I am back from a hotel group that runs business hotels of 100 to 300 rooms. At night one clerk minds the desk, and every call for towels, water or a take-away meal leaves it empty. They want a self-driving delivery robot with a locked compartment. The clerk loads it, it rides the lift alone, and the guest unlocks it at the room door. With their partner chains we expect 2,000 a year. The factory cost should stay under 2,800 euros.

What they need:
- It carries 10 kg and at least 15 litres. A spilt litre must not reach the electronics.
- Guests shouldn't stoop: the opening starts at least 550 mm above the floor.
- It shares small lifts with guests and turns round in them, so it may measure 550 mm across in any direction. With the hotel's own sign on top it may stand 1,200 mm high. Two people must be able to lift it, so 50 kg empty at most.
- It travels at 1 m/s or more and stops from full speed within 1 m. It takes 5 degree ramps, and lift sills and door strips up to 10 mm, in both directions.
- It works an 8 hour shift at a mean draw of 85 W, and is ready again within 10 hours.
- The hotels keep their charging stations: 24 V, 4 A at most, on two level contact bars centred 112 and 140 mm above the floor.
- With the power off, the compartment stays shut against a pull of 200 N at the door's edge. A closing door may press a hand with 100 N at most.
- It must notice people, glass, stairs and things that overhang its path.
- Staff need an emergency stop that they can reach standing. People should see the robot from every side in a dim corridor.

It works indoors only. No prototype or supplier is agreed.

The designer's answer:

**What the corridor asks**

I plan for 42 kg empty and 52 kg loaded, or 412 and 510 N. A 5 degree ramp takes 510 × sin 5° = 44 N, plus about 10 N of rolling drag. Sills are harder, because small wheels must climb them. The shift needs 85 W × 8 h = 680 Wh.

**A round body**

The robot turns on the spot in a lift. A square that turns within 550 mm has 389 mm sides and only 64% of the circle's area, so the body is round. The skirt is 490 mm across, and the charging contacts make it 494 mm fore and aft. Battery and drive lie lowest, then computer and lidar, then the compartment, whose sill comes at 635 mm.

**Keeping the tyres on the floor**

Two driven wheels stand on the centre line, with a pair of casters 140 mm before and behind. On a rigid chassis, a 10 mm sill under one pair lifts the tyres 5 mm, and the robot stands still. Sprung wheels would work, but springs set for half the empty weight, 206 N, give only 40% of the loaded one.

Instead, both motors and the rear casters share a steel rocker, and the chassis rests on it by one shaft 45 mm behind the wheels. With casters trailing either way, the levers give the tyres 49 to 52% of the weight, loaded or empty. This needs no springs and no setting, which serves the cost aim. Rubber buffers end the swing at 8 degrees, when the tyres stand about 12 mm above or below the line between the casters.

**Motors**

Geared motors between the wheels would take the battery's place. Hub motors leave 243 mm between the frame walls for a pack 160 mm wide. Each gives 6 N m rated and 12 peak on a 170 mm tyre: 2 × 6 / 0.085 = 141 N against 54 N on the ramp. At 135 rpm the robot does 1.2 m/s. Lifting the loaded tyres over 10 mm takes 250 N × 40 mm = 10 N m, or 5 a wheel.

**Sills, both ways**

A 75 mm caster wheel needs a push of 0.93 times its load to climb 10 mm. Lidar first, the leading pair carries 149 N and needs 138 N at most. The tyres grip with at least 249 × 0.6 = 149 N, and the pull presses them down harder.

Door first, the leading pair needs at least 129 N, and the push takes at least 53 N off the tyres. That leaves at most (267 − 53) × 0.6 = 128 N, so they slip. An acetal skid between the front casters, 5 mm above the floor, therefore rides up first and leaves the wheels 5 mm, for which about 90 N is enough.

**A door that needs no room**

A hinged door about 290 mm wide would swing out into the guest. A leaf that drops needs 313 mm of free height below, where camera and bracing are, and its roof couldn't follow. So a curved polycarbonate leaf turns 96 degrees about the body's axis, inside the cap and shells. It hangs from two 6001 bearings, and four acetal rollers steady its lower edge.

A 24 V worm gearmotor drives a moulded acetal sector at 172:28. Its 0.4 N m become about 2 N m at the door, and its 40 rpm open it in 2.5 s. A clutch in the pinion slips at about 1 N m: 1 / 0.021 × 129 / 195 = 32 N at the leaf. With the motor straight on the door's axis, the same hand force would load its gears with 6 N m, and they bear 2.5.

The clutch can't hold 200 N, so a sprung solenoid bolt blocks a steel strike 85 mm from the axis. It sees 200 × 195 / 85 = 459 N and is rated for 800.

**The compartment**

An ABS liner holds 19 litres. A polypropylene drip tray of 4 litres, whose rim stands 37 mm above the sill and leaves 190 mm clear over it, lies loose in it and lifts out for washing, with a silicone mat on top.

**Seeing, touching and being seen**

The lidar looks through a slit 289 mm above the floor over nearly 240 degrees. One depth camera looks down from behind the shield on the door side, and another from the back of the cap, for stairs and overhangs. Six ultrasonic sensors cover glass. A light ring runs right round the body.

The skirt is one floating ring that slides 3.2 mm fore and aft onto switch edges, which trip at 1.5 mm. From 0.05 m/s the robot brakes to a stop in about 1 mm more, so this serves docking only.

**Sheet frame, moulded covers**

The cost aim decides the frame. Die-cast walls would need their own tools, so floor plate, walls, bridge and decks are laser-cut steel and aluminium of 2.3 to 4.8 mm, most of them with clinched nuts. Pegs and tabs place the walls. Eight sawn aluminium profiles carry the tower.

Thermoformed covers would have none of the ribs, lugs and bosses that hold shells and skirts. At 2,000 a year I mould shells and skirts in ABS, 4 mm thick, in halves that part at the sides with a lap joint. The tools ask for draft and for screw holes drilled afterwards. Shafts and hubs are turned.

**Power and stopping**

A 24 V, 35 Ah pack holds 840 Wh, and 85% of it lasts 714 / 85 = 8.4 h. The driver brakes at 1.2 m/s², so a stop takes 1.2² / 2.4 = 0.6 m. The stop button, 948 mm high, opens two relays in series and tells the driver to brake. Without power the driver shorts the windings, up to 3 N m a wheel: 71 N, or 1.4 m/s² loaded. I estimate that casters lift at 1.75.

**Leads**

Battery and wheel motor leads stay in the base, with slack for the rocker. One trunk and two data cables pass behind the lidar's back wall and climb a post, through grommets. Loops of 130 to 250 mm let each skirt be drawn off and unplugged.

**Building and servicing it**

Rocker, walls, bridge and motors form one frame that drops onto the floor plate. Boards, battery, deck, tower, liner, door drive, door and cap follow, then shield, shells, lifting straps and skirts. For a new battery, front skirt and keep plate come off by two screws each, and the pack slides out.

**Check against the brief**

- Payload and volume: about 18 litres above tray and mat, so the volume is met. Motors and rocker are reckoned with the 10 kg; how far the liner's 3 mm floor sags under it between four standoffs has to be worked out.
- Spill: with a rim of 25 mm, below the sill, the tray would hold only about 0.7 litres on a 5 degree ramp, so the rim is 65 mm high. The hardest stop comes without power and with only the litre aboard: 71 / 43 = 1.65 m/s² tips the liquid by 9.5 degrees, and it can swing to twice that. At 19 degrees it lies in a wedge 63 / tan 19° = 183 mm long: 183 × 63 / 2 × 226 mm = 1.3 litres, less 0.3 for the round front and the mat. That is the litre with nothing to spare, on an estimated mass and swing: not shown. A rim 70 mm high would hold 1.3 × (68 / 63)² − 0.3 = 1.2 litres. It must also close the gap of up to 6 mm to the liner's side walls, where a splash runs past the tray to the holes for its pegs. Then it is to be tested.
- Opening: 635 mm, and 672 over the tray's rim. Met.
- Size: 494 mm across, 1,048 mm high with a sign. Met.
- Mass: 42 kg by estimate. Met, to be weighed. A loop of webbing on each side takes 412 / 2 = 206 N. It is screwed to the steel bar behind the seam, 690 mm up and so above the centre of gravity: the skirt floats, and hung from the chassis the robot would tip over. Lifting is to be tested.
- Speed and stop: 1.2 m/s, 0.6 m on the level. Met.
- Ramps: force is ample. Braking hard downhill at 3 degrees or more, the loaded robot nods onto its buffers. On ramps, which its map marks, the driver must therefore be set to 0.5 m/s and 0.6 m/s², for the stop button too: with the slope's 9.81 × sin 5° = 0.86 that makes 1.46 m/s², below the 1.75 at which casters lift. The brief asks for 1 m/s, so the hotel group has to be asked whether ramps may be slower. Parked there without power, it creeps: missed. Both hub motors need parking brakes of at least 44 × 0.085 / 2 = 1.9 N m, with a hand release for pushing, that latch open and shut, as the shift leaves only 714 / 8 − 85 = 4 W for holding them open. Stored charge must close them when power fails, but only once it stands: on top of the shorted windings, 2 × 4.9 / 0.085 / 52 = 2.2 m/s² would lift the casters. A brake that does all this and fits the hub has to be worked out, then tested.
- Sills: to be tested. Much above 10 mm, it needs a run-up door first and rocks.
- Shift: 8.4 h at an estimated 85 W. Enough with a new pack, if measuring bears out the draw; once the pack has lost 5% of its capacity, the margin is gone, and beyond that the shift is missed. A pack of 680 / 0.85 / 0.8 = 1,000 Wh bears 20% of loss, weighs 1 kg more and is about 160 × 1,000 / 840 − 160 = 30 mm wider. It would reach past the strap's screws, so tray, strap and bridge have to be worked out anew for it.
- Recharge: the pads suit the bars. The pack's full charging voltage lies above 24 V, so the power board carries a step-up charger that draws 4 A at most. With the electronics on, at 53 W, charging would take 680 / (24 × 4 × 0.9 − 53) = 20 h. After the shift the computer therefore shuts down on the bars, and once its serial line is silent, the power board cuts the electronics off until the pack is full: 680 / (24 × 4 × 0.9) = 7.9 h. Met.
- Locked door: the bolt holds 350 N at the leaf; the leaf itself is to be tested.
- Hand in the door: about 32 N at the leaf's upright edge. Its roof's edge comes out from under the cap 88 mm from the axis, where the clutch passes 1 / 0.021 × 129 / 88 = 70 N. Met by calculation; the clutch's friction is to be tested. Slipping at 2 N m, it would pass 100 N within 120 mm of the axis.
- Obstacles: to be tested, glass above all. The skirt feels nothing from the side, and at speed it trips too late, so whatever the other sensors miss calls for more of them.
- Emergency stop and visibility: button 948 mm up, light ring all round. Met, though the one button is on the back of the cap.
- Lift and unlocking: a router with lift radio and a touchscreen are aboard; the link to the hotels' lifts and the guest's unlocking are still to be worked out.
- Cost: not costed. The sheet frame, the springless rocker and the single lidar serve it, but quotes must show less than 2,800 euros before release.

One more weak spot: a level push on the head, of 23 to 46 N by estimate, lifts a pair of casters. Pressing the stop button takes 10 N. Feet on the floor plate, front and rear, must keep it from falling, yet clear sills and the ends of ramps; their height and the push they stand have to be tested.

Parking brakes, feet, the changed tray and the larger pack are not in the model that follows yet. All four hold up its release, the pack because at 85 W it lasts the shift only while it is nearly new.

design.py (build123d, millimetres) builds the pieces and their assembly, and ends with product, the parts list, where each made piece names the folder of its shop programs. Its other words: bodies: what moves as one, the first standing still; joins: how the copies of a body hold; joints: a tree, each at 0 in the pose drawn; stops: copies that meet at the end of a range; couples: gears, screws, belts and cables; followers: pushed along until they touch; rolls: how it runs on the floor; order: each copy with the way it comes from, and how far; show: about six seconds of the product at work; along: threaded on before the wire is fixed; bends: pressed aside as the other moves; carries: the load of its use; yearly: how many are made in a year; spec: the ratings, loads, sizes and flows of such a product; drives: what moves each axis; tools: tool points with their payload; harnesses: wires and cables with their ends, holds and runs, cut to length. Part 1 of 4:

FILE: design.py
"""Hotel delivery robot: a round tower on two hub motors in a rocker, with a locking, turning door over its compartment.

Bearings round the body count from the middle of the door (-Y) toward +X. The lidar's side (+Y) is called the rear.
"""

import functools
import itertools
import math

from build123d import *


def sin(angle):
    return math.sin(math.radians(angle))


def cos(angle):
    return math.cos(math.radians(angle))


def tan(angle):
    return math.tan(math.radians(angle))


def around(r, *bearings):
    """Points at a radius and at bearings."""
    return [(r * sin(a), -r * cos(a)) for a in bearings]


def grid(w, h, x=0, y=0):
    """The corners of a rectangle about a point."""
    return [(x + i * w / 2, y + j * h / 2) for i in (-1, 1) for j in (-1, 1)]


def pairs(*points):
    """Points with their mirror images across x = 0."""
    return [(s * x, y) for x, y in points for s in (-1, 1)]


@functools.cache
def radius_at(line, z):
    """The radius of a line of the outer shape at a height."""
    curve = Edge.make_spline([Vector(*p) for p in line])
    return curve.closest_points(Edge.make_line((0, z), (300, z)))[0].X


# ================================================================ sizes: outer shape
WALL = 4.0  # body shells and skirts
THIN = 3.0  # cap, shield, liner and tray
DRAFT = 1.0
GAP, GLUE = 0.5, 0.1  # between covers; a bond line
SEAM, LAP = 0.3, 4.0  # half the seam's width
SKIRT_LINE = ((226, 38), (236, 62), (242.5, 100), (245, 160), (243, 224))  # radius, height
BODY_LINE = ((239, 252), (232, 282), (221, 365), (214, 475), (211, 610), (210, 760), (210, 920))
CAP_LINE = ((205.6, 742), (204.7, 810), (203.3, 880), (200.8, 935), (196.5, 990))
RING_Z0, RING_Z1, RING_R0, RING_R1 = 224.5, 251.5, 243, 240
SHIELD_R, SILL_Z = 201.5, 635
U_INNER = ((0, 419), (40, 428), (78, 458), (109, 513), (128, 577), (138, 637), (146, 740), (150, 846))  # x, z
U_OUTER = ((0, 363), (52, 375), (96, 421), (127, 495), (143, 571), (149, 635), (154, 740), (157, 846))
COLLAR_CORNER = ((146, 780), (156, 820), (158, 846), (166, 871), (184, 884))  # x, z
COLLAR_LINE = ((-160, 880), (-70, 883), (0, 889), (60, 900), (110, 909), (150, 910))  # y, z
COLLAR_BLEND = 1.6
SCOOP_LINE = ((0, 760), (48, 768), (86, 799), (108, 842), (130, 884), (156, 906), (190, 915))  # x, z
WINDOW_TOP, WINDOW_TOP_W, WINDOW_CORNER, WINDOW_T = 479, 120, (88, 451), 2.0
GATE_Z, GATE_LAND = 540, 20
STRIP_W, STRIP_Z0, STRIP_Z1, STRIP_T = 38, 420, 788, 1.5
SLIT_Z0, SLIT_Z1, SLIT_Y = 274, 304, 16
DOOR_R, DOOR_Z0, DOOR_SHOULDER, DOOR_ROUND, DOOR_TOP, DOOR_FLAT_R = 195, 592, 858, 32, 905, 72
DOOR_HALF, DOOR_TRAVEL, DOOR_WALL, DOOR_DRAFT = 52, 96, 3.5, 0.6
CAP_Z, CAP_SLOPE = 938, 12  # the rim's plane, on the axis
CAP_HEM_Z, CAP_TAIL_Z = 850, 750
NOTCH_Y, NOTCH_W, NOTCH_BLEND, HORN = -88, 212, 2.5, (164, -152)
SCREEN_Y, SCREEN_Z, SCREEN_SLOPE = 88, 966, 7
SCREEN_W, SCREEN_H, SCREEN_CORNER, GLASS_T = 176, 112, 4, 1.5
PLINTH_W, PLINTH_FRONT, PLINTH_BACK, PLINTH_R, PLINTH_BLEND = 196, -68, 130, 189, 7  # it runs back into the rim
HEAD_WINDOW, HEAD_WINDOW_Z, HEAD_WINDOW_T, HEAD_WINDOW_LEDGE = (106, 42), 891, 1.5, 4
STOP_Y, STOP_Z, STOP_PANEL, STOP_SEAT_D = 201, 948, 5.5, 24
TIE_SCREW_Y, TIE_Z = 20, 205
SPEAKERS = pairs((140, -12))
GRILLE_D, GRILLE_PITCH, GRILLE_ROWS = 3.2, 4.5, 9
PAD_W, PAD_H, PAD_T, PAD_R, PAD_ZS = 40, 7.938, 19.05, 247, (140, 112)  # they stand 2 proud of the skirt
SONAR_D, SONAR_L, SONAR_ZS = 12, 26, (172, 87)
FLANKS, FLANK_Z, FLANK_D = (50, -50), 152, 20  # bearings of two more sonars
RIM_R, RIM_Z0, RIM_Z1 = 220, 21, 37.5
RIM_TAPER = 0.2  # draft
CLOUD_Y, CLOUD_T, CLOUD_FOOT = 66, 3, (120, 10, 10)
CLOUD_PUFFS = ((-108, 20, 26), (-64, 31, 34), (-2, 34, 40), (54, 26, 30), (94, 13, 22))  # x, height, radius
CAP_PLANE = Plane(Pos(0, 0, CAP_Z) * Rot(CAP_SLOPE, 0, 0))
SCREEN_PLANE = Plane(Pos(0, SCREEN_Y, SCREEN_Z) * Rot(SCREEN_SLOPE, 0, 0))

# ================================================================ sizes: stock and holes
HEAVY, PLATE, SHEET, LIGHT = 4.76, 3.04, 2.28, 1.52  # sheet gauges; each is bent on a radius of its own thickness
BOARD_T, BOARD_CORNER = 1.6, 3
LEAD_IN = 0.5  # chamfers on turned ends
SOFT_CORNER = 3  # corners cut on a steel rule
CLEAR = {2: 2.4, 3: 3.4, 4: 4.5, 5: 5.5, 6: 6.6}
CLINCH_HOLE = {3: 4.2, 4: 5.4, 5: 6.4}
STANDOFF_HOLE = {3: 4.2, 4: 7.1}
WASHER = (6.4, 17, 3)  # DIN 7349, M6
GROMMET_HOLE = 28
PILOT_PLAY = 0.1  # of a spigot in a laser-cut hole
PILOT_DEPTH = 11  # for tapping screws in tall bosses

# ================================================================ sizes: chassis
FLOOR_Z, FLOOR_R = 42, 218
FLOOR_TOP = FLOOR_Z + HEAVY
WHEEL_D, WHEEL_W, TRACK = 170, 45, 360
AXLE_Z, AXLE_D, AXLE_FLATS = WHEEL_D / 2, 15, 12
WELL_X, WELL_Y = 152, 88
CASTER_X, CASTER_Y, CASTER_H, CASTER_D, CASTER_TRAIL, CASTER_PITCH = 70, 140, 100, 75, 20, 42  # they swing within 2 of the rim
CASTER_HOLE, CASTER_MOUTH = 122, 56
CASTERS = pairs((CASTER_X, -CASTER_Y), (CASTER_X, CASTER_Y))
FRAME_X, FRAME_Y, FRAME_FOOT_Y, FRAME_FLANGE = 124, 170, 72, 25  # the side walls' outer face and their ends
FRAME_IN = FRAME_X - SHEET
FRAME_HEM_Z, BEAM_NOTCH = 79, (60, 104)  # over the casters' swing; width and top
FOOT_BOLTS = [(109, s * y) for s in (-1, 1) for y in (38, 62)]
PEG_Y, PEG_W, PEG_HOLE = 80, 8, 8.5  # two pegs place each wall on the floor plate
DECK_BOLTS = [(109, y) for y in (-145, 0, 145)]
BRIDGE_TOP, BRIDGE_Y, BRIDGE_WAIST, BRIDGE_LIP_Z = CASTER_H + PLATE, 183, (99, 72), 80
BRIDGE_STEP_Y, BRIDGE_RISE, BRIDGE_WINDOW = 43, 27, (120, 100, 0, -25)  # its rear steps up over the rocker
BRIDGE_REAR_Z = CASTER_H + BRIDGE_RISE
BRIDGE_FLANGE_YS, BRIDGE_FLANGE_H, BRIDGE_TAB_Y, BRIDGE_TAB_W, TAB_PLAY = ((-134, -80), (80, 104)), 29, 152, 16, 0.2
BRIDGE_BOLTS, FRAME_WINDOW = [(-122, 119), (-92, 119), (92, 119 + BRIDGE_RISE)], (44, 56, 128, 166)  # y, z
MOTOR_TIE = (66, 150)  # y, z
BATTERY, BATTERY_GAP, BATTERY_Z = (160, 220, 66), 2, BRIDGE_TOP + PLATE
BATTERY_FRONT, NUT_ROOM = BATTERY_GAP - BRIDGE_Y, 11
BATTERY_BACK = BATTERY_FRONT + BATTERY[1]
CUSHION, CUSHION_Z = (60, 30, 3), 127  # squeezed by a third
KEEP_W, KEEP_TOP, KEEP_BOLTS = 70, 146, pairs((24, 87))  # x, z
STRAP_Z = BATTERY_Z + BATTERY[2] + BATTERY_GAP  # under its top
STRAP_X, STRAP_YS, STRAP_BOLTS, STRAP_STANDOFF = BRIDGE_WAIST[0], (-180, 42), pairs((92, -95), (92, 20)), 6
STRAP_TIES = [(-65, 28), (-65, -16)]
DRIVER, DRIVER_HOLES, DRIVER_Y = (142, 90), (132, 80), -133
POWER_BOARD, POWER_HOLES, POWER_Y, POWER_STANDOFF = (170, 114), (160, 104), 111, 8
POWER_POST = (0, POWER_HOLES[1] / 2)  # backs the row of plugs
MOTION_BOARD, MOTION_HOLES = (110, 76), (100, 66)
SKID_T, SKID_BOLTS, SKID_THREAD = 12.7, [(0, -170), (0, -92)], 17
SKID_LINE = [(-70, FLOOR_Z), (-196, FLOOR_Z), (-196, 32), (-214, 32), (-214, RIM_Z0), (-CASTER_Y, 5), (-70, RIM_Z0)]  # y, z

# ================================================================ sizes: bumper
# The two skirts are tied into one ring, which slides fore and aft between two switch edges until it meets the deck.
# It is a touch sensor for docking, at 0.05 m/s; at speed, lidar, cameras and sonars keep the distance.
BUMPER_TRAVEL = 3.2
EDGE_SCREW_R, EDGE_STEP, EDGE_HEAD = 208, (6, 3.5), (13, 2)  # stepped screws: across, high
LUG_Z, LUG_W, LUG_REACH, LUG_PLAY = FLOOR_Z - EDGE_STEP[1], 20, 10, 0.2
SKIRT_LUGS, SKIRT_HOOKS, RIM_EARS = (-60, -9, 9, 60), (-50, -20, 20, 50), (-45, 0, 45, 135, 180, 225)  # bearings
LUG_SLOTS = (7.5, 6.4, 6.4, 7.5)  # the middle lugs guide, the outer ones only carry
RIM_EAR_W, RIM_HOLE = 16, 7  # the holes let the rim shrink and grow against the steel plate
TIE, TIE_X = (56, 14), 238
BUMPER, BUMPER_Y, BUMPER_Z = (56, 12, 9), 228, 205  # it switches at 1.5 of squeeze
BUMPER_LIP, BUMPER_LIP_Z, BUMPER_RIB_X = 60, 197, 12
BLOCK_R, BLOCK_X, BLOCK_TOP = PAD_R - PAD_T - THIN, 42, 186  # the contact block's back and edges
BLOCK_BOLTS = pairs((32, 114), (32, 174))  # x, z
PAD_PITCH, PAD_THREAD, SLEEVE_D, SLEEVE_BORE, SLEEVE_L = 28, 9, 16, 11.4, 8
PAD_TAB, PAD_TAB_X = (0.8, 6.3, 14), 4.6  # DIN 46244 flat tab
SLEEVE_SEAT = SLEEVE_D - 0.08  # the sonar swells its sleeve by 0.4 more
SONAR_RS = [round(radius_at(SKIRT_LINE, z) - 0.5) for z in SONAR_ZS]
SONAR_BACKS = [r - SONAR_L - BLOCK_R for r in SONAR_RS]  # from the block's back
FLANK_R, FLANK_PANEL, FLANK_HOLE = round(radius_at(SKIRT_LINE, FLANK_Z), 1), 4.8, 16.5

# ================================================================ sizes: suspension
# The motors' beam and the rear casters share one rocker, on which the chassis rests by one shaft. Its levers give the tyres
# half the weight, payload included, on sills and ramps as on the level; pulling lidar first presses them down harder.
PIVOT_Y, PIVOT_Z, ROCK = 45, 66, 8  # degrees each way
PIVOT_D, PIVOT_PILOT, PIVOT_THREAD = 15.875, (12, 2), 14
JOURNAL_D, JOURNAL_L = 15.75, 12  # the bushes close when they are pressed in, and swell in damp air
BUSH_D, BUSH_L, BUSH_FLANGE, BUSH_PLAY, BUSH_GRIP = 19.05, 9.5, (25.4, 1.6), 0.08, 0.06  # 5/8 x 3/4 inch, in an H7 bore
ROCKER_PLAY, ROCKER_YS, ROCKER_HEM_Z, ROCKER_EYE_R, FORK_Y, FORK_PRONG = 0.4, (106, 172), 70, 14, 12, 8
ROCKER_X = FRAME_IN - BUSH_FLANGE[1] - ROCKER_PLAY
CLAMP_X, CLAMP, CLAMP_LIP = 140, (28.575, 60, 25.4), 3
CLAMP_NIP, CLAMP_PLAY = 0.3, 0.1  # the beam bears on the axle's flat before it meets the clamp
CLAMP_PITCH, CLAMP_THREAD, CLAMP_ACCESS = 30, 14, 14
BEAM, BEAM_TOP = (2 * CLAMP_X + 28, 50.8, 9.525), AXLE_Z - AXLE_FLATS / 2
BEAM_Z, CLAMP_Z = BEAM_TOP - BEAM[2], BEAM_TOP - CLAMP_LIP
BUFFER_D, BUFFER_L, BUFFER_STUD = 20, 15, 8


def buffer_y(face, stop):
    """Where on the beam a buffer's face meets a plate at the end of the rocker's swing."""
    return round(PIVOT_Y + BUFFER_D / 2 - abs(stop - PIVOT_Z - (face - PIVOT_Z) * cos(ROCK)) / sin(ROCK), 1)


LOWER_BUFFERS, UPPER_BUFFERS = pairs((50, buffer_y(BEAM_Z - BUFFER_L, FLOOR_TOP))), pairs((76, buffer_y(BEAM_TOP + BUFFER_L, CASTER_H)))

# ================================================================ sizes: deck and tower
DECK_Z, DECK_R = 217, 236
DECK_TOP = DECK_Z + PLATE
RING_SCREW_R, RING_EARS, CARRIER_R, CARRIER_T = 212, (-70, 0, 70), 227, 2.5
LED_Z, LED_W, CARRIER_LIP_R = 238, 10, RING_R0 - 4.5
LIDAR_Y, LIDAR_Z, LIDAR_W, LIDAR_PITCH = 140, 233, 60, 40
LIDAR_MOUNT_BOLTS = pairs((48, LIDAR_Y))
COMPUTER, COMPUTER_Y, COMPUTER_HOLES = (130, 110, 42), -18, (144, 80)
VENT, VENTS = (80, 10), pairs((124, -32), (140, -32), (156, -32))
FAN_Y, FAN_W, FAN_T, FAN_PITCH = -135, 60, 15, 50
TRUNK, CAMERA_WAY, HEAD_WAY = (-70, 62), (-62, -122), (-62, 146)  # grommets
SPACERS, SPACER_D, SPACER_THREAD = pairs((140, 30), (140, -90)), 15.875, 12
SPACER_L = SLIT_Z1 - DECK_TOP
TRAY_WALL = ((45, 100), (232, 11))  # the wall leaves the lidar nearly 240 degrees
TRAY_BOSSES = [(0, 83), *pairs((160, 27))]
BODY_FLOOR_R, BODY_FLOOR_TOP = 223, SLIT_Z1 + PLATE
SHELF_Z, SHELF_R, TOP_Z, TOP_R = 582, 189, 869, 179
APRON_R, APRON_HALF, SILL_R = SHIELD_R - THIN - GAP, 42, 196
SHELF_TOP, TOP_TOP = SHELF_Z + PLATE, TOP_Z + PLATE
POST, POST_THREAD = 20, 16  # 20 x 20 profile with 6 mm slots
LOWER_POSTS, UPPER_POSTS = pairs((105, 50), (105, -105)), pairs((148, 50), (148, -60))
BAR_X, BAR_W, BAR_TOP, BAR_FOOT_BOLTS, BAR_TIE_Z = 200, 36, 882, [(180, -9), (180, 9)], 564
SHELL_SCREW_Y, SHELL_SCREW_ZS, CAP_SCREW_X, CAP_SCREW_ZS = 11, (460, 620, 760), 203.1, (859, 874)
LIFT_Z, LIFT_SPACER, LIFT_HOLE, LIFT_STRAP = 690, (8, 13), 9, (36, 4, 160)  # spacer: across, long; strap: width, thickness, drop
LIFT_BOLTS = pairs((SHELL_SCREW_Y, LIFT_Z))  # y, z
BULKHEAD_R, BULKHEAD_W, BULKHEAD_BOLTS = 166, 170, pairs((30, -152))
SHIELD_BOSSES = pairs((60, 510), (72, 560))  # x, z
CAMERA, CAMERA_TILT, CAMERA_KNEE_Z, CAMERA_DROP, CAMERA_PITCH = (90, 25, 25), 15, 481, 22, 45
CAMERA_BOLTS, CAMERA_TIE_Z = pairs((22, 496)), 375  # x, z
CAMERA_PLANE = Plane(Pos(0, LIGHT - BULKHEAD_R, CAMERA_KNEE_Z) * Rot(90 + CAMERA_TILT, 0, 0) * Pos(0, -CAMERA_DROP))
# A second camera looks the lidar's way: it sees the floor from 0.6 m before the skirt, and what overhangs it.
HEAD_CAMERA_Y, HEAD_CAMERA_Z, HEAD_CAMERA_TILT, HEAD_CAMERA_BOLTS = 160, 915, 25, [(57, 129), (70, 129)]
HEAD_CAMERA_PLANE = Plane(Pos(0, HEAD_CAMERA_Y, HEAD_CAMERA_Z) * Rot(-90 - HEAD_CAMERA_TILT, 0, 0))
CAP_RIBS, CAP_RIB_R, CAP_RIB_T = (155, 216, 258, 300), 170, 1.6  # bearings outside the door's sweep

# ================================================================ sizes: compartment, door drive and head
LINER_STANDOFF, LINER_BOLTS = 22, grid(150, 170, 0, -5)
LINER_Z = SHELF_Z + LINER_STANDOFF
LINER_W, LINER_H, LINER_R, LINER_BACK, LINER_CORNER = 270, 262, 186, 128, 22  # outside; it holds 19 litres
DRIP_T, DRIP_H, DRIP_PEG_D, DRIP_PEGS = 2, 65, 4, [(0, -30), (0, -150)]  # it holds 4 litres, and 1.0 when tipped by 19 degrees
DRIP_FLOOR, DRIP_RIM = (110, 116, 178), (125, 124, 188)  # half width, back, radius in front
MAT_W, MAT_T, MAT_CORNER = 206, 2, 20
LAMP_Z, LAMP_LEAD_X, BACK_BOSS, SPRUE_Y, SPRUE_Z = 825, -30, 9, 139, 730
HEAD_BOARD, HEAD_HOLES, HEAD_AT = (120, 76), (110, 66), (5, 680)  # x, z
ROUTER, ROUTER_PITCH, ROUTER_AT = (70, 50, 22), 60, (42, 775)
AERIAL_PITCH = 24
GUIDE_R, GUIDE_H = 180, 10
ROLLER_D, ROLLER_FLANGE_D, ROLLER_H, ROLLER_BORE, ROLLER_LIFT = 20, 28, 11.6, 6.2, 0.2
ROLLER_GAP = 1.5  # takes up the tolerances of tower and leaf
ROLLER_LEDGE = DOOR_Z0 - SHELF_TOP - ROLLER_LIFT - ROLLER_GAP
ROLLERS = around(GUIDE_R - ROLLER_D / 2 - ROLLER_GAP, -22, 30, 82, 130)
DOOR_BEARING, DOOR_SEAT = (12, 28, 8), 27.98  # 6001, in an N7 seat
SPINDLE_D, SPINDLE_COLLAR_D, SPINDLE_COLLAR_H, SPINDLE_L = 11.99, 16, 3, 18.8  # the journal is g6
HUB_Z, CARRIER_Z = TOP_TOP + SPINDLE_COLLAR_H, DOOR_TOP - DOOR_WALL - PLATE
HUB_D, HUB_FLANGE_D, HUB_FLANGE_T, HUB_BORE, HUB_H = 35, 50, 7, 23, CARRIER_Z - HUB_Z
SPINDLE_PILOT, HUB_PILOT, GEARMOTOR_PILOT = (9, 2.5), (28, 4.6), (10, 2)  # across, long: they fix the gears' centres
HUB_BOLTS, ROOF_BOLTS = around(21, 60, 180, 300), around(60, -30, 30)
MODULE, SECTOR_TEETH, PINION_TEETH, GEAR_W, GEAR_WEB, BACKLASH = 1.5, 172, 28, 8, 2.5, 0.25
GEAR_Z, PINION_Y = TOP_TOP + 2.5, MODULE * (SECTOR_TEETH + PINION_TEETH) / 2
SECTOR_GAPS = (-49, 3)  # its ends, in teeth from the pinion
SECTOR_ENDS = [180 + k * 360 / SECTOR_TEETH for k in SECTOR_GAPS]
SECTOR_IN, SECTOR_BOLTS = 98, around(111, 86, 132, 178)
SHAFT_D, SHAFT_FLAT, SHAFT_L, SHAFT_PLAY = 6, 5.5, 13, 0.02
# The pinion slips on its hub at about 1 N m, which is 32 N at the leaf: a hand frees itself, and a shove spares the gearbox.
CLUTCH_D, CLUTCH_PLAY, CLUTCH_FLANGE, LINING_T = 10, 0.05, (26, 2), 1
CLUTCH_RECESS = (CLUTCH_FLANGE[0] + 1, CLUTCH_FLANGE[1] + LINING_T)
DISC_SPRING, DISC_SPRING_H = (10.2, 20, 0.5), 0.66  # DIN 2093 C 20, 1.15 high when free: 254 N
CLUTCH_WASHER, CIRCLIP, CIRCLIP_GROOVE, CIRCLIP_LAND = (10, 16, 1.2), (9.6, 13.2, 1), 1.1, 1.5  # DIN 988 and DIN 471, for 10 mm
CIRCLIP_Z = GEAR_W + DISC_SPRING_H + CLUTCH_WASHER[2]
CLUTCH_L, CLUTCH_BORE_L = CIRCLIP_Z + CIRCLIP[2] + CIRCLIP_LAND, TOP_Z + SHAFT_L - GEAR_Z
CHIP_GROOVE, SHAFT_FLAT_L = (6.4, 0.9), 9  # the broach runs out into the groove
# A solenoid bolt on the top plate stands in the way of a strike on the door's carrier, so the clutch doesn't have to hold the door shut.
LOCK_BEARING, LOCK_R, LOCK_BODY, LOCK_FLANGE, LOCK_HOLES = 170, 80, (26, 44, 21), (42, 1.5), (34, 30)
BOLT_W, BOLT_L, BOLT_Z, BOLT_STROKE, BOLT_GAP = 10, 30, 14, 10, 1
LOCK_AT, LOCK_Y = Rot(0, 0, LOCK_BEARING) * Pos(0, -LOCK_R, TOP_TOP), LOCK_BODY[1] / 2
STRIKE_W, STRIKE_H, STRIKE_Y, STRIKE_PITCH = 28, 19, -7, 18  # from the lock's face
STRIKE_X = -(BOLT_W + STRIKE_W) / 2 - BOLT_GAP
STRIKE_HOLES = [(STRIKE_X + s * STRIKE_PITCH / 2, 9) for s in (-1, 1)]
LOCK_BOLTS, STRIKE_BOLTS = ([tuple((LOCK_AT * Pos(x, y)).position)[:2] for x, y in points] for points in (grid(*LOCK_HOLES, 0, LOCK_Y), STRIKE_HOLES))
FASCIA_GAP, FASCIA_T, FASCIA_DS, FASCIA_Z, FASCIA_HALF, FASCIA_PILOT = 2, 2.5, (152, 367), 868, 57, 16
FASCIA_BOSSES = around(140, -40, 0, 40)
GEARMOTOR_BOLTS = grid(33, 18, 7.5, 0)  # from its shaft
SWITCH_R, SWITCH_PITCH, SWITCH_BACK, SWITCH_T, SWITCH_STROKE = 120, 9.5, 9.7, 6.4, 2
SWITCH_FACE, PLUNGER_L, PLUNGER_SPARE = 2.4, 7, 1.7  # the rubber stops give before a plunger bottoms
DOOR_STOP_R, DOOR_STOP_D, SHOULDER_D, SHOULDER_L = 103, 10, 6, 12
# Where the sector's ends come to rest, shut and open; y points away from the sector.
DOOR_ENDS = [Rot(0, 0, SECTOR_ENDS[0] - 90) * Pos(SWITCH_R, 0, TOP_TOP) * Rot(0, 0, 180),
             Rot(0, 0, SECTOR_ENDS[1] + DOOR_TRAVEL - 90) * Pos(SWITCH_R, 0, TOP_TOP)]
SWITCH_BOLTS = [tuple((end * Pos(x, y)).position)[:2] for end in DOOR_ENDS for x, y in pairs((SWITCH_PITCH / 2, SWITCH_BACK))]
DOOR_STOPS = [tuple((end * Pos(s * (SWITCH_R - DOOR_STOP_R), DOOR_STOP_D / 2)).position)[:2] for end, s in zip(DOOR_ENDS, (1, -1))]
SCREEN_BODY, SCREEN_HOLES, LEDGE = (167, 103, 14), (120, 30), 5  # round a 7 inch panel of 165 x 100
GASKET_T, GASKET_GAP = 1.5, 1.0  # the foam is squeezed by a third
GASKET_OPENING = (SCREEN_BODY[0] + 1, SCREEN_BODY[1] + 1)
SCREEN_DEPTH = GLASS_T + SCREEN_BODY[2]
SPEAKER_Z, SPEAKER_PITCH, SPEAKER_FLANGE, SPEAKER_WELL = 912, 60, (48, 50), (44, 46)
BUTTON_X, BUTTON_Y, BUTTON_D = 92, 206, 16  # 16 mm panel holes
POWER_Z, RELEASE_Z, BUTTON_WELL = 172, 144, 34

# ================================================================ sizes: sockets of bought units (place on the unit, size)
CASTER_PLATE_T, DRIVER_W, DRIVER_H, BUTTON_L = 2.5, 120, 30, 24
DRIVER_SOCKETS = {"supply": ((-48, 45, 12), (14, 16, 7)), "stop": ((-26, 45, 12), (12.7, 16, 6)), "can": ((16, 45, 12), (10.2, 16, 6)),
                  "left phases": ((60, 20, 12), (16, 12.2, 6)), "left sensors": ((60, -4, 12), (16, 13.3, 7.3)),
                  "right phases": ((-60, 20, 12), (16, 12.2, 6)), "right sensors": ((-60, -4, 12), (16, 13.3, 7.3))}
BATTERY_SOCKET = (54, -BATTERY[1] / 2, 42)
COMPUTER_SOCKETS = {"supply": ((-65, 22, 20), (12, 7.3, 7.3)), "serial": ((-65, 4, 20), (10, 10.2, 6)),
                    "router": ((-65, -22, 20), (26, 12, 7)), "lidar": ((65, 10, 20), (26, 12, 7)),
                    "camera": ((-50, -55, 20), (13, 24, 6)), "head camera": ((-25, 55, 20), (13, 24, 6))}
LIDAR_SOCKET, CAMERA_SOCKET_X, SONAR_SOCKET = (12, -30, 18), -37, (5.2, 4.4, 3.2)
ROUTER_SOCKETS = {"computer": ((35, -10, 11), (26, 12, 7)), "screen": ((35, 12, 11), (13, 9, 3.5)), "supply": ((20, -25, 11), (7.3, 12, 7.3))}
SCREEN_SOCKETS = {"head": ((-62, 38), (14.2, 5)), "router": ((-42, 38), (9, 3.5))}


# ================================================================ sizes: plugs on the boards
POWER_PLUGS = {"J1": (62, -43), "J2": (-42, -43), "J3": (76, -20), "J4": (30, 49), "J5": (54, 49), "J6": (12, 51), "J7": (-64, 49),
               "J8": (-64, 37), "J9": (-64, 27), "J10": (12, -7), "J11": (-22, 50), "J12": (-62, -43), "J13": (-47, 39), "J14": (-47, 50)}
MOTION_PLUGS = {"J1": (-4, 30), "J2": (16, -30), "J3": (44, -16), "J4": (-14, -30), "J5": (32, 30), "J6": (-44, -16)}
HEAD_PLUGS = {"J1": (36, -29), "J2": (26, 29), "J3": (40, 29), "J4": (13, 29), "J5": (-2, 29), "J6": (-42, 29), "J7": (-19, 29), "J8": (48, 16)}
LINK_NETS = "+5V GND CANH CANL ENABLE BYPASS RUNNING ARMED VOLTS DOCKED EDGE_REAR EDGE_FRONT TX RX RING"
STOP_NETS = "+12V STOP_LOOP +LOGIC RUN"
TRUNK_NETS = "+ON GND CANH CANL +DOOR " + STOP_NETS

# ================================================================ shared features
UP = (Align.CENTER, Align.CENTER, Align.MIN)
DOWN = (Align.CENTER, Align.CENTER, Align.MAX)
CUT = Mode.SUBTRACT
CENTRE = [(0, 0)]


def block(xs, ys, zs, mode=Mode.ADD):
    """A box between two values of x, y and z."""
    with Locations((sum(xs) / 2, sum(ys) / 2, sum(zs) / 2)):
        Box(*(abs(b - a) for a, b in (xs, ys, zs)), mode=mode)


def rods(points, d, z0, z1, mode=Mode.ADD, plane=Plane.XY):
    """Cylinders square to a plane, between two heights above it."""
    with Locations(*[plane.location * Pos(x, y, (z0 + z1) / 2) for x, y in points]):
        Cylinder(d / 2, abs(z1 - z0), mode=mode)


def drafted(points, d, z0, z1, mode=Mode.ADD, plane=Plane.XY, draft=DRAFT):
    """Bosses or cored holes: d across at z0, widening toward z1."""
    radii = (d / 2, d / 2 + abs(z1 - z0) * tan(draft))
    with Locations(*[plane.location * Pos(x, y, (z0 + z1) / 2) for x, y in points]):
        Cone(*(radii if z1 > z0 else radii[::-1]), abs(z1 - z0), mode=mode)


def tube(bore, d, length, z0=0):
    with BuildPart() as part:
        rods(CENTRE, d, z0, z0 + length)
        rods(CENTRE, bore, z0, z0 + length, CUT)
    return part.part


def holes(points, d):
    """Round holes in the open sketch."""
    with Locations(*points):
        Circle(d / 2, mode=CUT)


def polygon(points, mode=Mode.ADD):
    """A polygon in the open sketch, whichever way round its points run."""
    points = list(points)
    area = sum(a[0] * b[1] - b[0] * a[1] for a, b in zip(points, points[1:] + points[:1]))
    Polygon(*(points if area > 0 else points[::-1]), align=None, mode=mode)


def section(points):
    """A half section (radius, height) to revolve about Z."""
    with BuildSketch(Plane.XZ) as sketch:
        polygon(points)
    return sketch.sketch


def both_sides(half):
    """A line that starts on x = 0, with its mirror image before it."""
    return [(-p[0], *p[1:]) for p in half[:0:-1]] + list(half)


@functools.cache
def skin(line, inset=0.0, side=-1, past=0.0):
    """The solid inside a line of the outer shape, less an inset, and running on past its ends; its joint lies away from that side."""
    points = [(r - inset, z) for r, z in line]
    (r0, z0), (r1, z1) = points[0], points[-1]
    with BuildPart() as part:
        with BuildSketch(Plane((0, 0, 0), x_dir=(0, -side, 0), z_dir=(-side, 0, 0))):
            with BuildLine():
                Spline(*points)
                ends = [(r1, z1 + past), (0, z1 + past), (0, z0 - past), (r0, z0 - past)]
                Polyline(*([points[-1], *ends, points[0]] if past else ends))
            make_face()
        revolve(axis=Axis.Z)
    return part.part


def half_shell(line, side):
    """Half a cover with its lap joint: the tongue on the front half (side -1), the rebate in the rear one."""
    wide, high = (-300, 300), (0, 1000)
    with BuildPart() as step:
        if side < 0:
            block(wide, (-SEAM, 2 * LAP), high)
            add(skin(line, WALL / 2 + 0.15, side, 2), mode=CUT)
        else:
            block(wide, (-LAP, LAP + SEAM), high)
            add(skin(line, WALL / 2 - 0.15, side, 2), mode=Mode.INTERSECT)
    with BuildPart() as part:
        add(skin(line, 0, side))
        add(skin(line, WALL, side, 1), mode=CUT)
        block(wide, (LAP, 300) if side < 0 else (-300, SEAM), high, CUT)
        add(step.part, mode=CUT)
    return part.part


def u_curve(points):
    """A curve through points that answer to those of the U-shaped opening."""
    line = both_sides(U_INNER)
    return Edge.make_spline(points, parameters=[0, *itertools.accumulate(map(math.dist, line, line[1:]))])


def bevel(shift=0.0):
    """All that lies in front of the bevel round door and shield."""
    outer = [Vector(x, -math.sqrt(radius_at(BODY_LINE, z) ** 2 - x * x), z) for x, z in both_sides(U_OUTER)]
    inner = [Vector(x, -math.sqrt((SHIELD_R + 1) ** 2 - x * x), z) for x, z in both_sides(U_INNER)]
    rails = [u_curve([a + (b - a) * t + Vector(0, shift, 0) for a, b in zip(inner, outer)]) for t in (-0.2, 1.3)]
    return Solid.extrude(Face.make_surface_from_curves(*rails), (0, -60, 0))


def u_edge(inset=0.0):
    """The edge of the U-shaped opening, in x and z."""
    edge = u_curve([Vector(*p) for p in both_sides(U_INNER)])
    if not inset:
        return edge
    points = [Vector(*p) + edge.tangent_at(Vector(*p)).rotate(Axis.Z, 90) * inset for p in both_sides(U_INNER)]
    return u_curve(points)


def u_opening():
    """The opening for door and shield, which rounds out into the collar."""
    edge, (start, *corner) = u_edge(), COLLAR_CORNER
    with BuildPart() as part:
        with BuildSketch(Plane.XZ.offset(60)):
            with BuildLine():
                add(edge)
                Line(edge @ 0, edge @ 1)
            make_face()
            with BuildLine():
                Polyline((0, start[1]), start, corner[0])
                Spline(*corner)
                Polyline(corner[-1], (corner[-1][0], 950), (0, 950))
                mirror(about=Plane.YZ)
            make_face()
        extrude(amount=220)
    return part.part


def shield_prism():
    """The shield's outline, drawn through the front of the body."""
    edge = u_edge(GAP)
    with BuildPart() as part:
        with BuildSketch(Plane.XZ.offset(100)):
            with BuildLine():
                add(edge)
                Line(edge @ 0, edge @ 1)
            make_face()
            with Locations((0, SILL_Z + 200)):
                Rectangle(400, 400, mode=CUT)
        extrude(amount=150)
    return part.part


def window_prism(grow=0.0):
    """The upper edge of the sensor window, and all below it."""
    (x, z), w = WINDOW_CORNER, WINDOW_TOP_W / 2
    with BuildPart() as part:
        with BuildSketch(Plane.XZ.offset(100)) as outline:
            polygon(both_sides([(0, 400), (x, 401), (x, z + grow * 1.4), (w + grow * 0.4, WINDOW_TOP + grow)]))
            fillet(outline.vertices().group_by(Axis.Y)[-1], 20 + grow)
        extrude(amount=150)
    return part.part


def above_collar():
    """All above the collar's edge as seen from the side."""
    with BuildPart() as part:
        with BuildSketch(Plane.YZ):
            with BuildLine():
                Spline(*COLLAR_LINE)
                Polyline(COLLAR_LINE[-1], (COLLAR_LINE[-1][0], 1000), (COLLAR_LINE[0][0], 1000), COLLAR_LINE[0])
            make_face()
        extrude(amount=320, both=True)
    return part.part


def scoop():
    """The scoop in the rear shell."""
    line = both_sides(SCOOP_LINE)
    with BuildPart() as part:
        with BuildSketch(Plane.XZ.offset(-60)):
            with BuildLine():
                Spline(*line)
                Polyline(line[-1], (line[-1][0], 960), (line[0][0], 960), line[0])
            make_face()
        extrude(amount=220, dir=(0, 1, 0))
    return part.part


def lidar_slit():
    with BuildPart() as part:
        with BuildSketch(Plane.YZ):
            with Locations((SLIT_Y + 160, (SLIT_Z0 + SLIT_Z1) / 2)):
                SlotOverall(320, SLIT_Z1 - SLIT_Z0)
        extrude(amount=300, both=True)
    return part.part


@functools.cache
def cap_body(inset=0.0):
    """The cap as a solid: a sloping rim round a shallow valley, a dome in the middle and the screen's plinth on it."""
    dish = [(0, 12 - inset), (100, 3 - inset), (148, -7 - inset), (168, -9 - inset), (190 + inset / 2, 2 - inset)]
    with BuildPart() as sky:
        with BuildSketch(Plane.YZ):
            with BuildLine():
                Spline(*dish, tangents=((1, 0), (1, 0.8)))
                Polyline(dish[-1], (dish[-1][0], 60), (0, 60), dish[0])
            make_face()
        revolve(axis=Axis.Z)
        revolve(section([(178, -inset), (260, -inset), (260, 120), (0, 120), (0, 40), (178, 40)]), Axis.Z)
    with BuildPart() as plinth:
        for depth, grow, shift in ((inset, -0.6 * inset, 0.35 * inset), (42, 38 - 1.5 * inset, 37 - 0.5 * inset)):
            with BuildSketch(SCREEN_PLANE.offset(-depth)):
                with Locations((0, (PLINTH_FRONT + PLINTH_BACK) / 2 - shift)):
                    RectangleRounded(PLINTH_W + 2 * grow, PLINTH_BACK - PLINTH_FRONT + 2 * grow, 18 + grow)
        loft()
        fillet(plinth.faces().sort_by(Axis.Z)[-1].edges(), PLINTH_BLEND - inset)
    with BuildPart() as within_rim:
        r = PLINTH_R + inset / 2
        revolve(section([(0, -20), (r, -20), (r, -1 - inset), (r - 50, 22 - inset), (0, 40)]).rotate(Axis.Z, -90), Axis.Z)
    with BuildPart() as part:
        add(skin(CAP_LINE, inset, 1, inset))
        add(sky.part.moved(CAP_PLANE.location), mode=CUT)
        rim = max(part.faces().filter_by(GeomType.PLANE), key=lambda face: face.center().Z)
        fillet(rim.outer_wire().edges(), 6 - inset)
        add(plinth.part & within_rim.part.moved(CAP_PLANE.location))
    return part.part


def door_notch(grow=0.0):
    """What the door takes out of the cap: a drafted notch between two horns that come down beside the leaf."""
    with BuildPart() as part:
        for rise in (-60, 50):
            g = grow + rise * tan(2 * DRAFT)
            with BuildSketch(Plane.XY.offset(DOOR_TOP + rise)) as plan:
                polygon(both_sides([(0, -260), (HORN[0] + 1.33 * g, -259), (HORN[0] + 1.33 * g, HORN[1]), (NOTCH_W / 2 + 0.45 * g, NOTCH_Y + g)]))
                fillet(plan.vertices().group_by(Axis.Y)[-1], 25 + g)
        loft(ruled=True)
    return part.part


def door_sweep():
    """The room that the leaf turns in, with 2 mm to spare."""
    with BuildPart() as part:
        revolve(door_section(-2).rotate(Axis.Z, 90), Axis.Z)
    return part.part


def below_hem():
    """All below the cap's lower edge, which drops behind the scoop."""
    with BuildPart() as part:
        with BuildSketch(Plane.YZ):
            polygon([(-260, CAP_HEM_Z), (-260, 690), (260, 690), (260, CAP_TAIL_Z), (150, CAP_TAIL_Z), (70, CAP_HEM_Z)])
        extrude(amount=260, both=True)
    return part.part


def door_radius(z, inset=0.0):
    return DOOR_R - inset - (z - DOOR_Z0) * tan(DOOR_DRAFT)


def door_section(inset=0.0, z0=DOOR_Z0):
    """Half section of the room under the door's outer face, less an inset."""
    knee, top = (door_radius(DOOR_SHOULDER, inset), DOOR_SHOULDER), DOOR_TOP - inset
    with BuildSketch(Plane.XZ) as sketch:
        with BuildLine():
            Polyline((DOOR_FLAT_R, top), (0, top), (0, z0), (door_radius(z0, inset), z0), knee)
            shoulder = JernArc(knee, (-sin(DOOR_DRAFT), cos(DOOR_DRAFT)), DOOR_ROUND - inset, 74)
            TangentArc(shoulder @ 1, (DOOR_FLAT_R, top), tangent=shoulder % 1)
        make_face()
    return sketch.sketch


def arc(sketch, first, last, mode=Mode.ADD):
    """Revolves a half section from one bearing to another."""
    revolve(sketch.rotate(Axis.Z, first - 90), Axis.Z, last - first, mode=mode)


def bent(plane, line, t, a, b):
    """Bent sheet from a to b along the plane's normal. One face follows the line; the metal lies to its left."""
    line = [Vector(*p) for p in line]
    ways = [(q - p).normalized() for p, q in zip(line, line[1:])]
    lefts = [Vector(-w.Y, w.X) for w in ways]
    other = [p + (m + n) * (t / (1 + m.dot(n))) for p, m, n in zip(line, lefts[:1] + lefts, lefts + lefts[-1:])]
    with BuildPart() as part:
        with BuildSketch(plane.offset(min(a, b))) as profile:
            polygon([(p.X, p.Y) for p in line + other[::-1]])
            for k in range(1, len(line) - 1):
                radii = (2 * t, t) if ways[k - 1].cross(ways[k]).Z > 0 else (t, 2 * t)
                for corner, radius in zip((line[k], other[k]), radii):
                    fillet(profile.vertices().sort_by_distance(corner)[0], radius)
        extrude(amount=abs(b - a), dir=plane.z_dir)
    return part.part


def prism(plane, points, radius, a, b):
    """A polygon with rounded corners, from a to b along the plane's normal."""
    with BuildPart() as part:
        with BuildSketch(plane.offset(min(a, b))) as outline:
            polygon(points)
            if radius:
                fillet(outline.vertices(), radius)
        extrude(amount=abs(b - a), dir=plane.z_dir)
    return part.part


def oblong(w, h, x=0, y=0):
    """The corners of a rectangle, in order round it."""
    return [(x - w / 2, y - h / 2), (x + w / 2, y - h / 2), (x + w / 2, y + h / 2), (x - w / 2, y + h / 2)]


def toward(point, way):
    """The place at a point whose z axis points that way."""
    return Plane(origin=point, z_dir=way).location


PITCH = {2: 0.4, 3: 0.5, 4: 0.7, 5: 0.8, 6: 1.0}


def tapped(places, d, depth):
    """Blind threads, each going in against its place's z axis; the drill runs three pitches further."""
    core, floor = (d - PITCH[d]) / 2, -depth - 3 * PITCH[d]
    with BuildPart() as hole:
        revolve(section([(0, 1), (d / 2, 1), (d / 2, -depth), (core, -depth), (core, floor), (0, floor - core * tan(31))]), Axis.Z)
    add([hole.part.moved(place) for place in places], mode=CUT)


SINK_D = {3: 6.8, 4: 9.0}  # ISO 10642


def countersunk(places, d):
    """Holes for countersunk screws."""
    r, head = CLEAR[d] / 2, SINK_D[d] / 2
    with BuildPart() as hole:
        revolve(section([(0, 1), (head + 1, 1), (r, r - head), (r, -6), (0, -6)]), Axis.Z)
    add([hole.part.moved(place) for place in places], mode=CUT)


def shell_screws(side, zs=SHELL_SCREW_ZS):
    """The places of countersunk screws that go through a shell into the seam bars."""
    xs = {z: round(math.sqrt(radius_at(BODY_LINE, z) ** 2 - (SHELL_SCREW_Y + SINK_D[3] / 2) ** 2) - 0.2, 1) for z in zs}
    return [toward((s * xs[z], side * SHELL_SCREW_Y, z), (s, 0, 0)) for s in (1, -1) for z in zs]


def screw_flats(side):
    """A flat for each screw's head, which runs out under the strip."""
    with BuildPart() as part:
        for x, _, z in (place.position for place in shell_screws(side)):
            block((x, 1.02 * x), (-STRIP_W, STRIP_W), (z - 6, z + 6))
    return part.part


def shell_fittings(side):
    """Inside a body shell: a pair of ribs that stands on the seam bar at each screw, and two hooks that reach over the body floor."""
    y0, y1 = side * (LAP + 1), side * 85
    with BuildPart() as part:
        for x, _, z in (place.position for place in shell_screws(side)):
            block((x - math.copysign(WALL, x), x), (y0, side * 30), (z - 3.5, z + 3.5))
        for z, up, s in itertools.product(SHELL_SCREW_ZS, (-1, 1), (-1, 1)):
            rib = [(y0, z + up * 2.6), (y0, z + up * 4.6), (y1, z + up * 5.4), (y1, z + up * 1.8)]
            add(prism(Plane.YZ, rib, 0, s * BAR_X, s * 225))
        for x in (-100, 100):
            hook = [(side * 186, BODY_FLOOR_TOP + 0.6), (side * 206, BODY_FLOOR_TOP + 0.2), (side * 206, 340), (side * 186, 313)]
            add(prism(Plane.YZ, hook, 0, x - 1.2, x + 1.2))
        add(skin(BODY_LINE, WALL - 1, side), mode=Mode.INTERSECT)
    return part.part


def gear_outline(teeth, first, last):
    """Involute teeth of 20 degrees, from the middle of one gap to that of another; gap 0 lies on +Y."""
    r = MODULE * teeth / 2
    base, root, tip = r * cos(20), r - 1.25 * MODULE, r + MODULE
    start = max(base, root)

    def involute(radius):
        angle = math.acos(base / radius)
        return math.tan(angle) - angle

    def flank(k, radius, side):
        half = (math.pi * MODULE - BACKLASH) / (4 * r) + involute(r) - involute(max(radius, base))
        return around(radius, 180 + (k + 0.5) * 360 / teeth + side * math.degrees(half))[0]

    with BuildSketch() as sketch:
        with BuildLine():
            for k in range(first, last):
                for side in (-1, 1):
                    ThreePointArc(*[flank(k, radius, side) for radius in (start, r, tip)])
                    if root < start:
                        Line(flank(k, root, side), flank(k, start, side))
                Line(flank(k, tip, -1), flank(k, tip, 1))
                if k > first or last - first == teeth:
                    Line(flank(k - 1, root, 1), flank(k, root, -1))
            if last - first < teeth:
                ends = around(root, 180 + first * 360 / teeth, 180 + last * 360 / teeth)
                Polyline(flank(first, root, -1), ends[0], (0, 0), ends[1], flank(last - 1, root, 1))
        make_face()
    return sketch.sketch


def liner_body(inset=0.0, reach=0.0):
    """The liner as a solid, reaching out past its mouth. The floor is level, so the ceiling takes the draft of both."""
    with BuildPart() as part:
        for y in (-LINER_R - reach, LINER_BACK - inset):
            taper = (y + LINER_R) * tan(DRAFT)
            with BuildSketch(Plane.XZ.offset(-y)):
                with Locations((0, LINER_Z + LINER_H / 2 - taper)):
                    RectangleRounded(LINER_W - 2 * (inset + taper), LINER_H - 2 * (inset + taper), LINER_CORNER - inset - taper)
        loft(ruled=True)
        fillet(part.faces().sort_by(Axis.Y)[-1].edges(), 10 - inset)
    return part.part


# ================================================================ covers
def collar_edges(shell, above):
    """The outer edge of a shell's collar and scoop."""
    outer = max(shell.faces(), key=lambda face: face.area)
    return [edge for edge in outer.edges() if min((edge @ 0).Z, (edge @ 1).Z) > above]


def lifting_notch(side):
    """Room for the lifting straps' spacers; it opens toward the seam, so that it is moulded, and lies under the strips."""
    y0, y1, h = side * (SHELL_SCREW_Y + LIFT_HOLE / 2), -side * 2 * LAP, LIFT_HOLE / 2
    outline = [(y0, LIFT_Z - h), (y1, LIFT_Z - h - 0.5), (y1, LIFT_Z + h + 0.5), (y0, LIFT_Z + h)]
    return prism(Plane.YZ, outline, 0, -BAR_X - 30, BAR_X + 30)


def make_front_shell(drilled=True):
    """Body half on the door's side, with a bevel round the U-shaped opening."""
    with BuildPart() as lip:
        add(bevel(WALL))
        add(skin(BODY_LINE, 1), mode=Mode.INTERSECT)
    with BuildPart() as part:
        add(half_shell(BODY_LINE, -1))
        add(lip.part)
        add(bevel(), mode=CUT)
        add(u_opening(), mode=CUT)
        add(above_collar(), mode=CUT)
        fillet(collar_edges(part, U_OUTER[-1][1] - 1), COLLAR_BLEND)
        add(shell_fittings(-1))
        add(prism(Plane.XZ, oblong(40, GATE_LAND + 2, BAR_X, GATE_Z), 0, SEAM, -2 * LAP), mode=CUT)  # room for the rear shell's gate
        add(screw_flats(-1), mode=CUT)
        add(lifting_notch(-1), mode=CUT)
        if drilled:
            countersunk(shell_screws(-1), 3)  # under the strips
    return part.part


def make_rear_shell(drilled=True):
    """Body half on the lidar's side, with its slit and the scoop below the cap."""
    with BuildPart() as lands:  # the full wall runs out to the seam at the gate
        add(ledge_tab(radius_at(BODY_LINE, GATE_Z) - WALL / 2 - 0.5, SEAM, WALL - 0.5, GATE_Z - GATE_LAND / 2, GATE_Z + GATE_LAND / 2))
        add(skin(BODY_LINE, 1, 1), mode=Mode.INTERSECT)
    with BuildPart() as part:
        add(half_shell(BODY_LINE, 1))
        add(scoop(), mode=CUT)
        add(above_collar(), mode=CUT)
        fillet(collar_edges(part, STRIP_Z1), COLLAR_BLEND)
        add(lidar_slit(), mode=CUT)
        add(shell_fittings(1))
        add(lands.part)
        add(screw_flats(1), mode=CUT)
        add(lifting_notch(1), mode=CUT)
        if drilled:
            countersunk(shell_screws(1), 3)  # under the strips
    return part.part


def make_side_strip():
    """Covers the seam and its screws."""
    with BuildPart() as part:
        with BuildSketch(Plane.YZ):
            with Locations((0, (STRIP_Z0 + STRIP_Z1) / 2)):
                SlotOverall(STRIP_Z1 - STRIP_Z0, STRIP_W, rotation=90)
        extrude(amount=250)
        add(skin(BODY_LINE, -STRIP_T - GLUE), mode=Mode.INTERSECT)
        add(skin(BODY_LINE, -GLUE), mode=CUT)
        rods(LIFT_BOLTS, LIFT_HOLE, BAR_X, BAR_X + 30, CUT, Plane.YZ)
    return part.part


def make_lifting_spacer():
    """Carries the strap's pull past shell and strip to the seam bar."""
    return tube(CLEAR[4], *LIFT_SPACER)


def make_lifting_strap():
    """A sewn loop of webbing, drawn flat as it hangs."""
    (w, t, drop), x, top, low = LIFT_STRAP, BAR_X + LIFT_SPACER[1], LIFT_Z + 12, LIFT_Z - 12
    line = [(x, top), (x, low), (x + 5, low - drop), (x + 5 + t, low - drop), (x + t, low), (x + t, top)]
    with BuildPart() as part:
        add(prism(Plane.XZ, line, 0, -w / 2, w / 2))
        rods(LIFT_BOLTS, CLEAR[4], x - 1, x + t + 1, CUT, Plane.YZ)
    return part.part


def make_shield():
    """The panel below the door, with a rebate for the sensor window at its tip."""
    back = SHIELD_R - THIN
    with BuildPart() as ledge:
        revolve(section(oblong(3, 100, SHIELD_R - WINDOW_T - 1, 450)), Axis.Z)
        add(window_prism(2.5), mode=Mode.INTERSECT)
    with BuildPart() as rebate:
        add(window_prism())
        rods(CENTRE, 2 * (SHIELD_R - WINDOW_T - GLUE), 380, 500, CUT)
    with BuildPart() as bosses:
        drafted(SHIELD_BOSSES, 7, BULKHEAD_R, SHIELD_R, plane=Plane.XZ, draft=0.6)
        rods(CENTRE, 2 * back + 2, 480, 600, Mode.INTERSECT)
    with BuildPart() as part:
        revolve(section(oblong(THIN, 300, SHIELD_R - THIN / 2, 550)), Axis.Z)
        revolve(section(oblong(THIN, THIN, SILL_R + THIN / 2, SILL_Z - THIN / 2)), Axis.Z)  # a lip narrows the gap to the door
        add(ledge.part)
        add(shield_prism(), mode=Mode.INTERSECT)
        add(rebate.part, mode=CUT)
        add(prism(Plane.XZ, oblong(92, 32, 0, 450), 10, 150, 220), mode=CUT)
        add(bosses.part)
        for x, z in SHIELD_BOSSES:
            drafted([(x, z)], 2.6, math.sqrt(back ** 2 - x ** 2) - 0.5, BULKHEAD_R, CUT, Plane.XZ, 0.55)
    return part.part


def make_sensor_window():
    with BuildPart() as part:
        revolve(section(oblong(WINDOW_T, 100, SHIELD_R - WINDOW_T / 2, 450)), Axis.Z)
        add(shield_prism(), mode=Mode.INTERSECT)
        add(window_prism(-0.3), mode=Mode.INTERSECT)
    return part.part


CAP_SCREWS = [toward((s * CAP_SCREW_X, 0, z), (s, 0, 0)) for s in (1, -1) for z in CAP_SCREW_ZS]

def speaker_bolts():
    return [(x, y + s * SPEAKER_PITCH / 2) for x, y in SPEAKERS for s in (-1, 1)]


def head_window_prism(grow=0.0):
    """The head window's outline, drawn through the back of the cap."""
    return prism(Plane.XZ, oblong(*[side + 2 * grow for side in HEAD_WINDOW], 0, HEAD_WINDOW_Z), 14 + grow, -180, -220)


def make_head_window():
    with BuildPart() as part:
        add(head_window_prism(-0.3))
        add(skin(CAP_LINE, 0, 1), mode=Mode.INTERSECT)
        add(skin(CAP_LINE, HEAD_WINDOW_T, 1), mode=CUT)
    return part.part


def make_cap(drilled=True):
    """Dished top with the screen's plinth and two perforated grilles; its skirt goes down inside the collar, and four ribs stand on the top plate."""
    with BuildPart() as window:
        add(head_window_prism())
        add(skin(CAP_LINE, HEAD_WINDOW_T + GLUE, 1), mode=CUT)
        add(head_window_prism(-HEAD_WINDOW_LEDGE))
    with BuildPart() as inside:
        add(door_notch(THIN))  # a lip narrows the gap above the door
        add(door_sweep(), mode=CUT)
        drafted(speaker_bolts(), 4.4, SPEAKER_Z, 950, draft=0.6)  # bosses and pads
        for s in (-1, 1):
            block((s * BAR_X, s * 206), (-9, 9), (CAP_HEM_Z - 5, 910))
        block((-40, 40), (STOP_Y - STOP_PANEL, STOP_Y), (STOP_Z - 14, 980))
        with BuildSketch(Plane.XY.offset(TOP_TOP)):
            with Locations(*[Rot(0, 0, a) * Pos(0, -CAP_RIB_R - 20) for a in CAP_RIBS]):
                Rectangle(CAP_RIB_T, 40)
        extrude(amount=110, taper=-0.55)
        for size, taper, mode in ((SPEAKER_FLANGE, -DRAFT, Mode.ADD), (SPEAKER_WELL, DRAFT, CUT)):  # each speaker closes a well under its grille
            with BuildSketch(Plane.XY.offset(SPEAKER_Z)):
                with Locations(*SPEAKERS):
                    RectangleRounded(*size, 3)
            extrude(amount=40, taper=taper, mode=mode)
        add(cap_body(THIN / 2), mode=Mode.INTERSECT)
    with BuildPart() as part:
        add(cap_body())
        add(cap_body(THIN), mode=CUT)
        add(inside.part)
        add(below_hem(), mode=CUT)
        add(door_notch(), mode=CUT)
        fillet([edge for edge in part.edges(Select.NEW) if cap_body().shell().distance_to(edge @ 0.5) < 0.01], NOTCH_BLEND)
        add(window.part, mode=CUT)
        drafted([(0, STOP_Z)], STOP_SEAT_D, -STOP_Y, THIN - STOP_Y, plane=Plane.XZ, draft=10)
        rods([(0, STOP_Z)], BUTTON_D + 0.3, -STOP_Y, STOP_PANEL - STOP_Y, CUT, Plane.XZ)
        with BuildSketch(SCREEN_PLANE.offset(-LEDGE)):
            RectangleRounded(SCREEN_W + 6, SCREEN_H + 6, 7)
        extrude(amount=3, dir=(0, 0, 1))
        with BuildSketch(SCREEN_PLANE.offset(-GLASS_T - GASKET_GAP)):
            RectangleRounded(SCREEN_W + 2, SCREEN_H + 2, 5)
        extrude(amount=5, dir=(0, 0, 1), mode=CUT)
        with BuildSketch(SCREEN_PLANE.offset(-THIN)):
            RectangleRounded(*GASKET_OPENING, SOFT_CORNER)
        extrude(amount=4, dir=(0, 0, 1), both=True, mode=CUT)
        with BuildSketch(Plane.XY.offset(SPEAKER_Z)):
            with Locations(*SPEAKERS), GridLocations(GRILLE_PITCH, GRILLE_PITCH, GRILLE_ROWS, GRILLE_ROWS):
                Circle(GRILLE_D / 2)
        extrude(amount=30, taper=DRAFT, mode=CUT)
        drafted(speaker_bolts(), 1.65, SPEAKER_Z + 7, SPEAKER_Z, CUT, draft=0.6)
        for s in (-1, 1):  # flats for the screws' heads
            flat = [(s * (CAP_SCREW_X + (CAP_SCREW_ZS[1] + 5 - z) * tan(0.6)), z) for z in (CAP_HEM_Z - 5, DOOR_TOP)]
            add(prism(Plane.XZ, flat + [(s * 210, DOOR_TOP), (s * 210, CAP_HEM_Z - 5)], 0, -30, 30), mode=CUT)
        if drilled:
            countersunk(CAP_SCREWS, 3)  # behind the collar
    return part.part


def make_door_leaf():
    """A curved leaf whose roof runs in under the cap to the axis."""
    with BuildPart() as part:
        arc(door_section() - door_section(DOOR_WALL, DOOR_Z0 - 10), -DOOR_HALF, DOOR_HALF)
        rods(CENTRE, 60, DOOR_TOP - DOOR_WALL, DOOR_TOP)
        rods(CENTRE, HUB_PILOT[0] + 2 * PILOT_PLAY, DOOR_TOP - 10, DOOR_TOP + 1, CUT)
        rods(HUB_BOLTS + ROOF_BOLTS, CLEAR[4], DOOR_TOP - 10, DOOR_TOP + 1, CUT)
    return part.part


def ledge_tab(x, y, w, z0, z1):
    """A drafted tab, w wide at its tip, that runs out to the wall."""
    grow = 60 * tan(0.6)
    with BuildPart() as part:
        for at, g in ((y, 0), (y + math.copysign(60, y), grow)):
            with BuildSketch(Plane.XZ.offset(-at)):
                polygon(oblong(w + 2 * g, z1 - z0 + 2 * g, x, (z0 + z1) / 2))
        loft(ruled=True)
    return part.part


def tie_screws(side):
    """The places of a skirt's two countersunk screws, beside the top of each seam."""
    x = round(math.sqrt(radius_at(SKIRT_LINE, TIE_Z) ** 2 - (TIE_SCREW_Y + SINK_D[3] / 2) ** 2), 1)
    return [toward((s * x, side * TIE_SCREW_Y, TIE_Z), (s, 0, 0)) for s in (1, -1)]


def skirt(side, drilled):
    """Half the bumper: slotted lugs under the floor plate, hooks over the deck, ribs for the switch edge, and bosses for the contact block."""
    screws = [(x, -side * y) for x, y in around(EDGE_SCREW_R, *SKIRT_LUGS)]
    face = Plane.XZ if side < 0 else Plane.XZ.rotated((0, 0, 180))
    with BuildPart() as fittings:
        for x, y in screws:
            under_plate = math.sqrt(FLOOR_R ** 2 - (abs(x) - LUG_W / 2) ** 2) - abs(y) + LUG_REACH
            add(ledge_tab(x, y - side * LUG_REACH, LUG_W, LUG_Z + 2 * LUG_REACH * tan(0.6), FLOOR_Z - LUG_PLAY - under_plate * tan(0.6)))
        for x, y in around(DECK_R - 8, *SKIRT_HOOKS):
            add(ledge_tab(x, -side * y, 16, DECK_TOP + 0.5, DECK_TOP + 3))
        for s in (-1, 1):
            add(ledge_tab(s * BUMPER_RIB_X, side * (BUMPER_Y + BUMPER[2]), 2.4, BUMPER_Z - 8, BUMPER_Z + 8))
            add(ledge_tab(s * (TIE_X + WALL + 0.25), side * (LAP + 1), 2 * WALL, TIE_Z - TIE[1] / 2, TIE_Z + TIE[1] / 2))
        drafted(BLOCK_BOLTS, 6, BLOCK_R + THIN, PAD_R, plane=face)
        add(skin(SKIRT_LINE, WALL - 1, side), mode=Mode.INTERSECT)
    with BuildPart() as part:
        add(half_shell(SKIRT_LINE, side))
        add(fittings.part)
        drafted(BLOCK_BOLTS, 2.2, BLOCK_R + THIN + 8, BLOCK_R + THIN, CUT, face)
        with BuildSketch(face.offset(240)):
            with Locations(*[(0, z) for z in PAD_ZS]):
                RectangleRounded(PAD_W + 2, PAD_H + 2, 2)
            with Locations(*[(0, z) for z in SONAR_ZS]):
                Circle(SONAR_D / 2 + 1)
        extrude(amount=12, both=True, mode=CUT)
        with BuildSketch(Plane.XY.offset(SKIRT_LINE[0][1])):
            for (x, y), w in zip(screws, LUG_SLOTS):
                with Locations((x, y + side * (BUMPER_TRAVEL + GAP - LUG_REACH))):
                    SlotCenterToCenter(2 * LUG_REACH, w, rotation=90)
        extrude(amount=5, mode=CUT)
        if drilled:
            countersunk(tie_screws(side), 3)
    return part.part
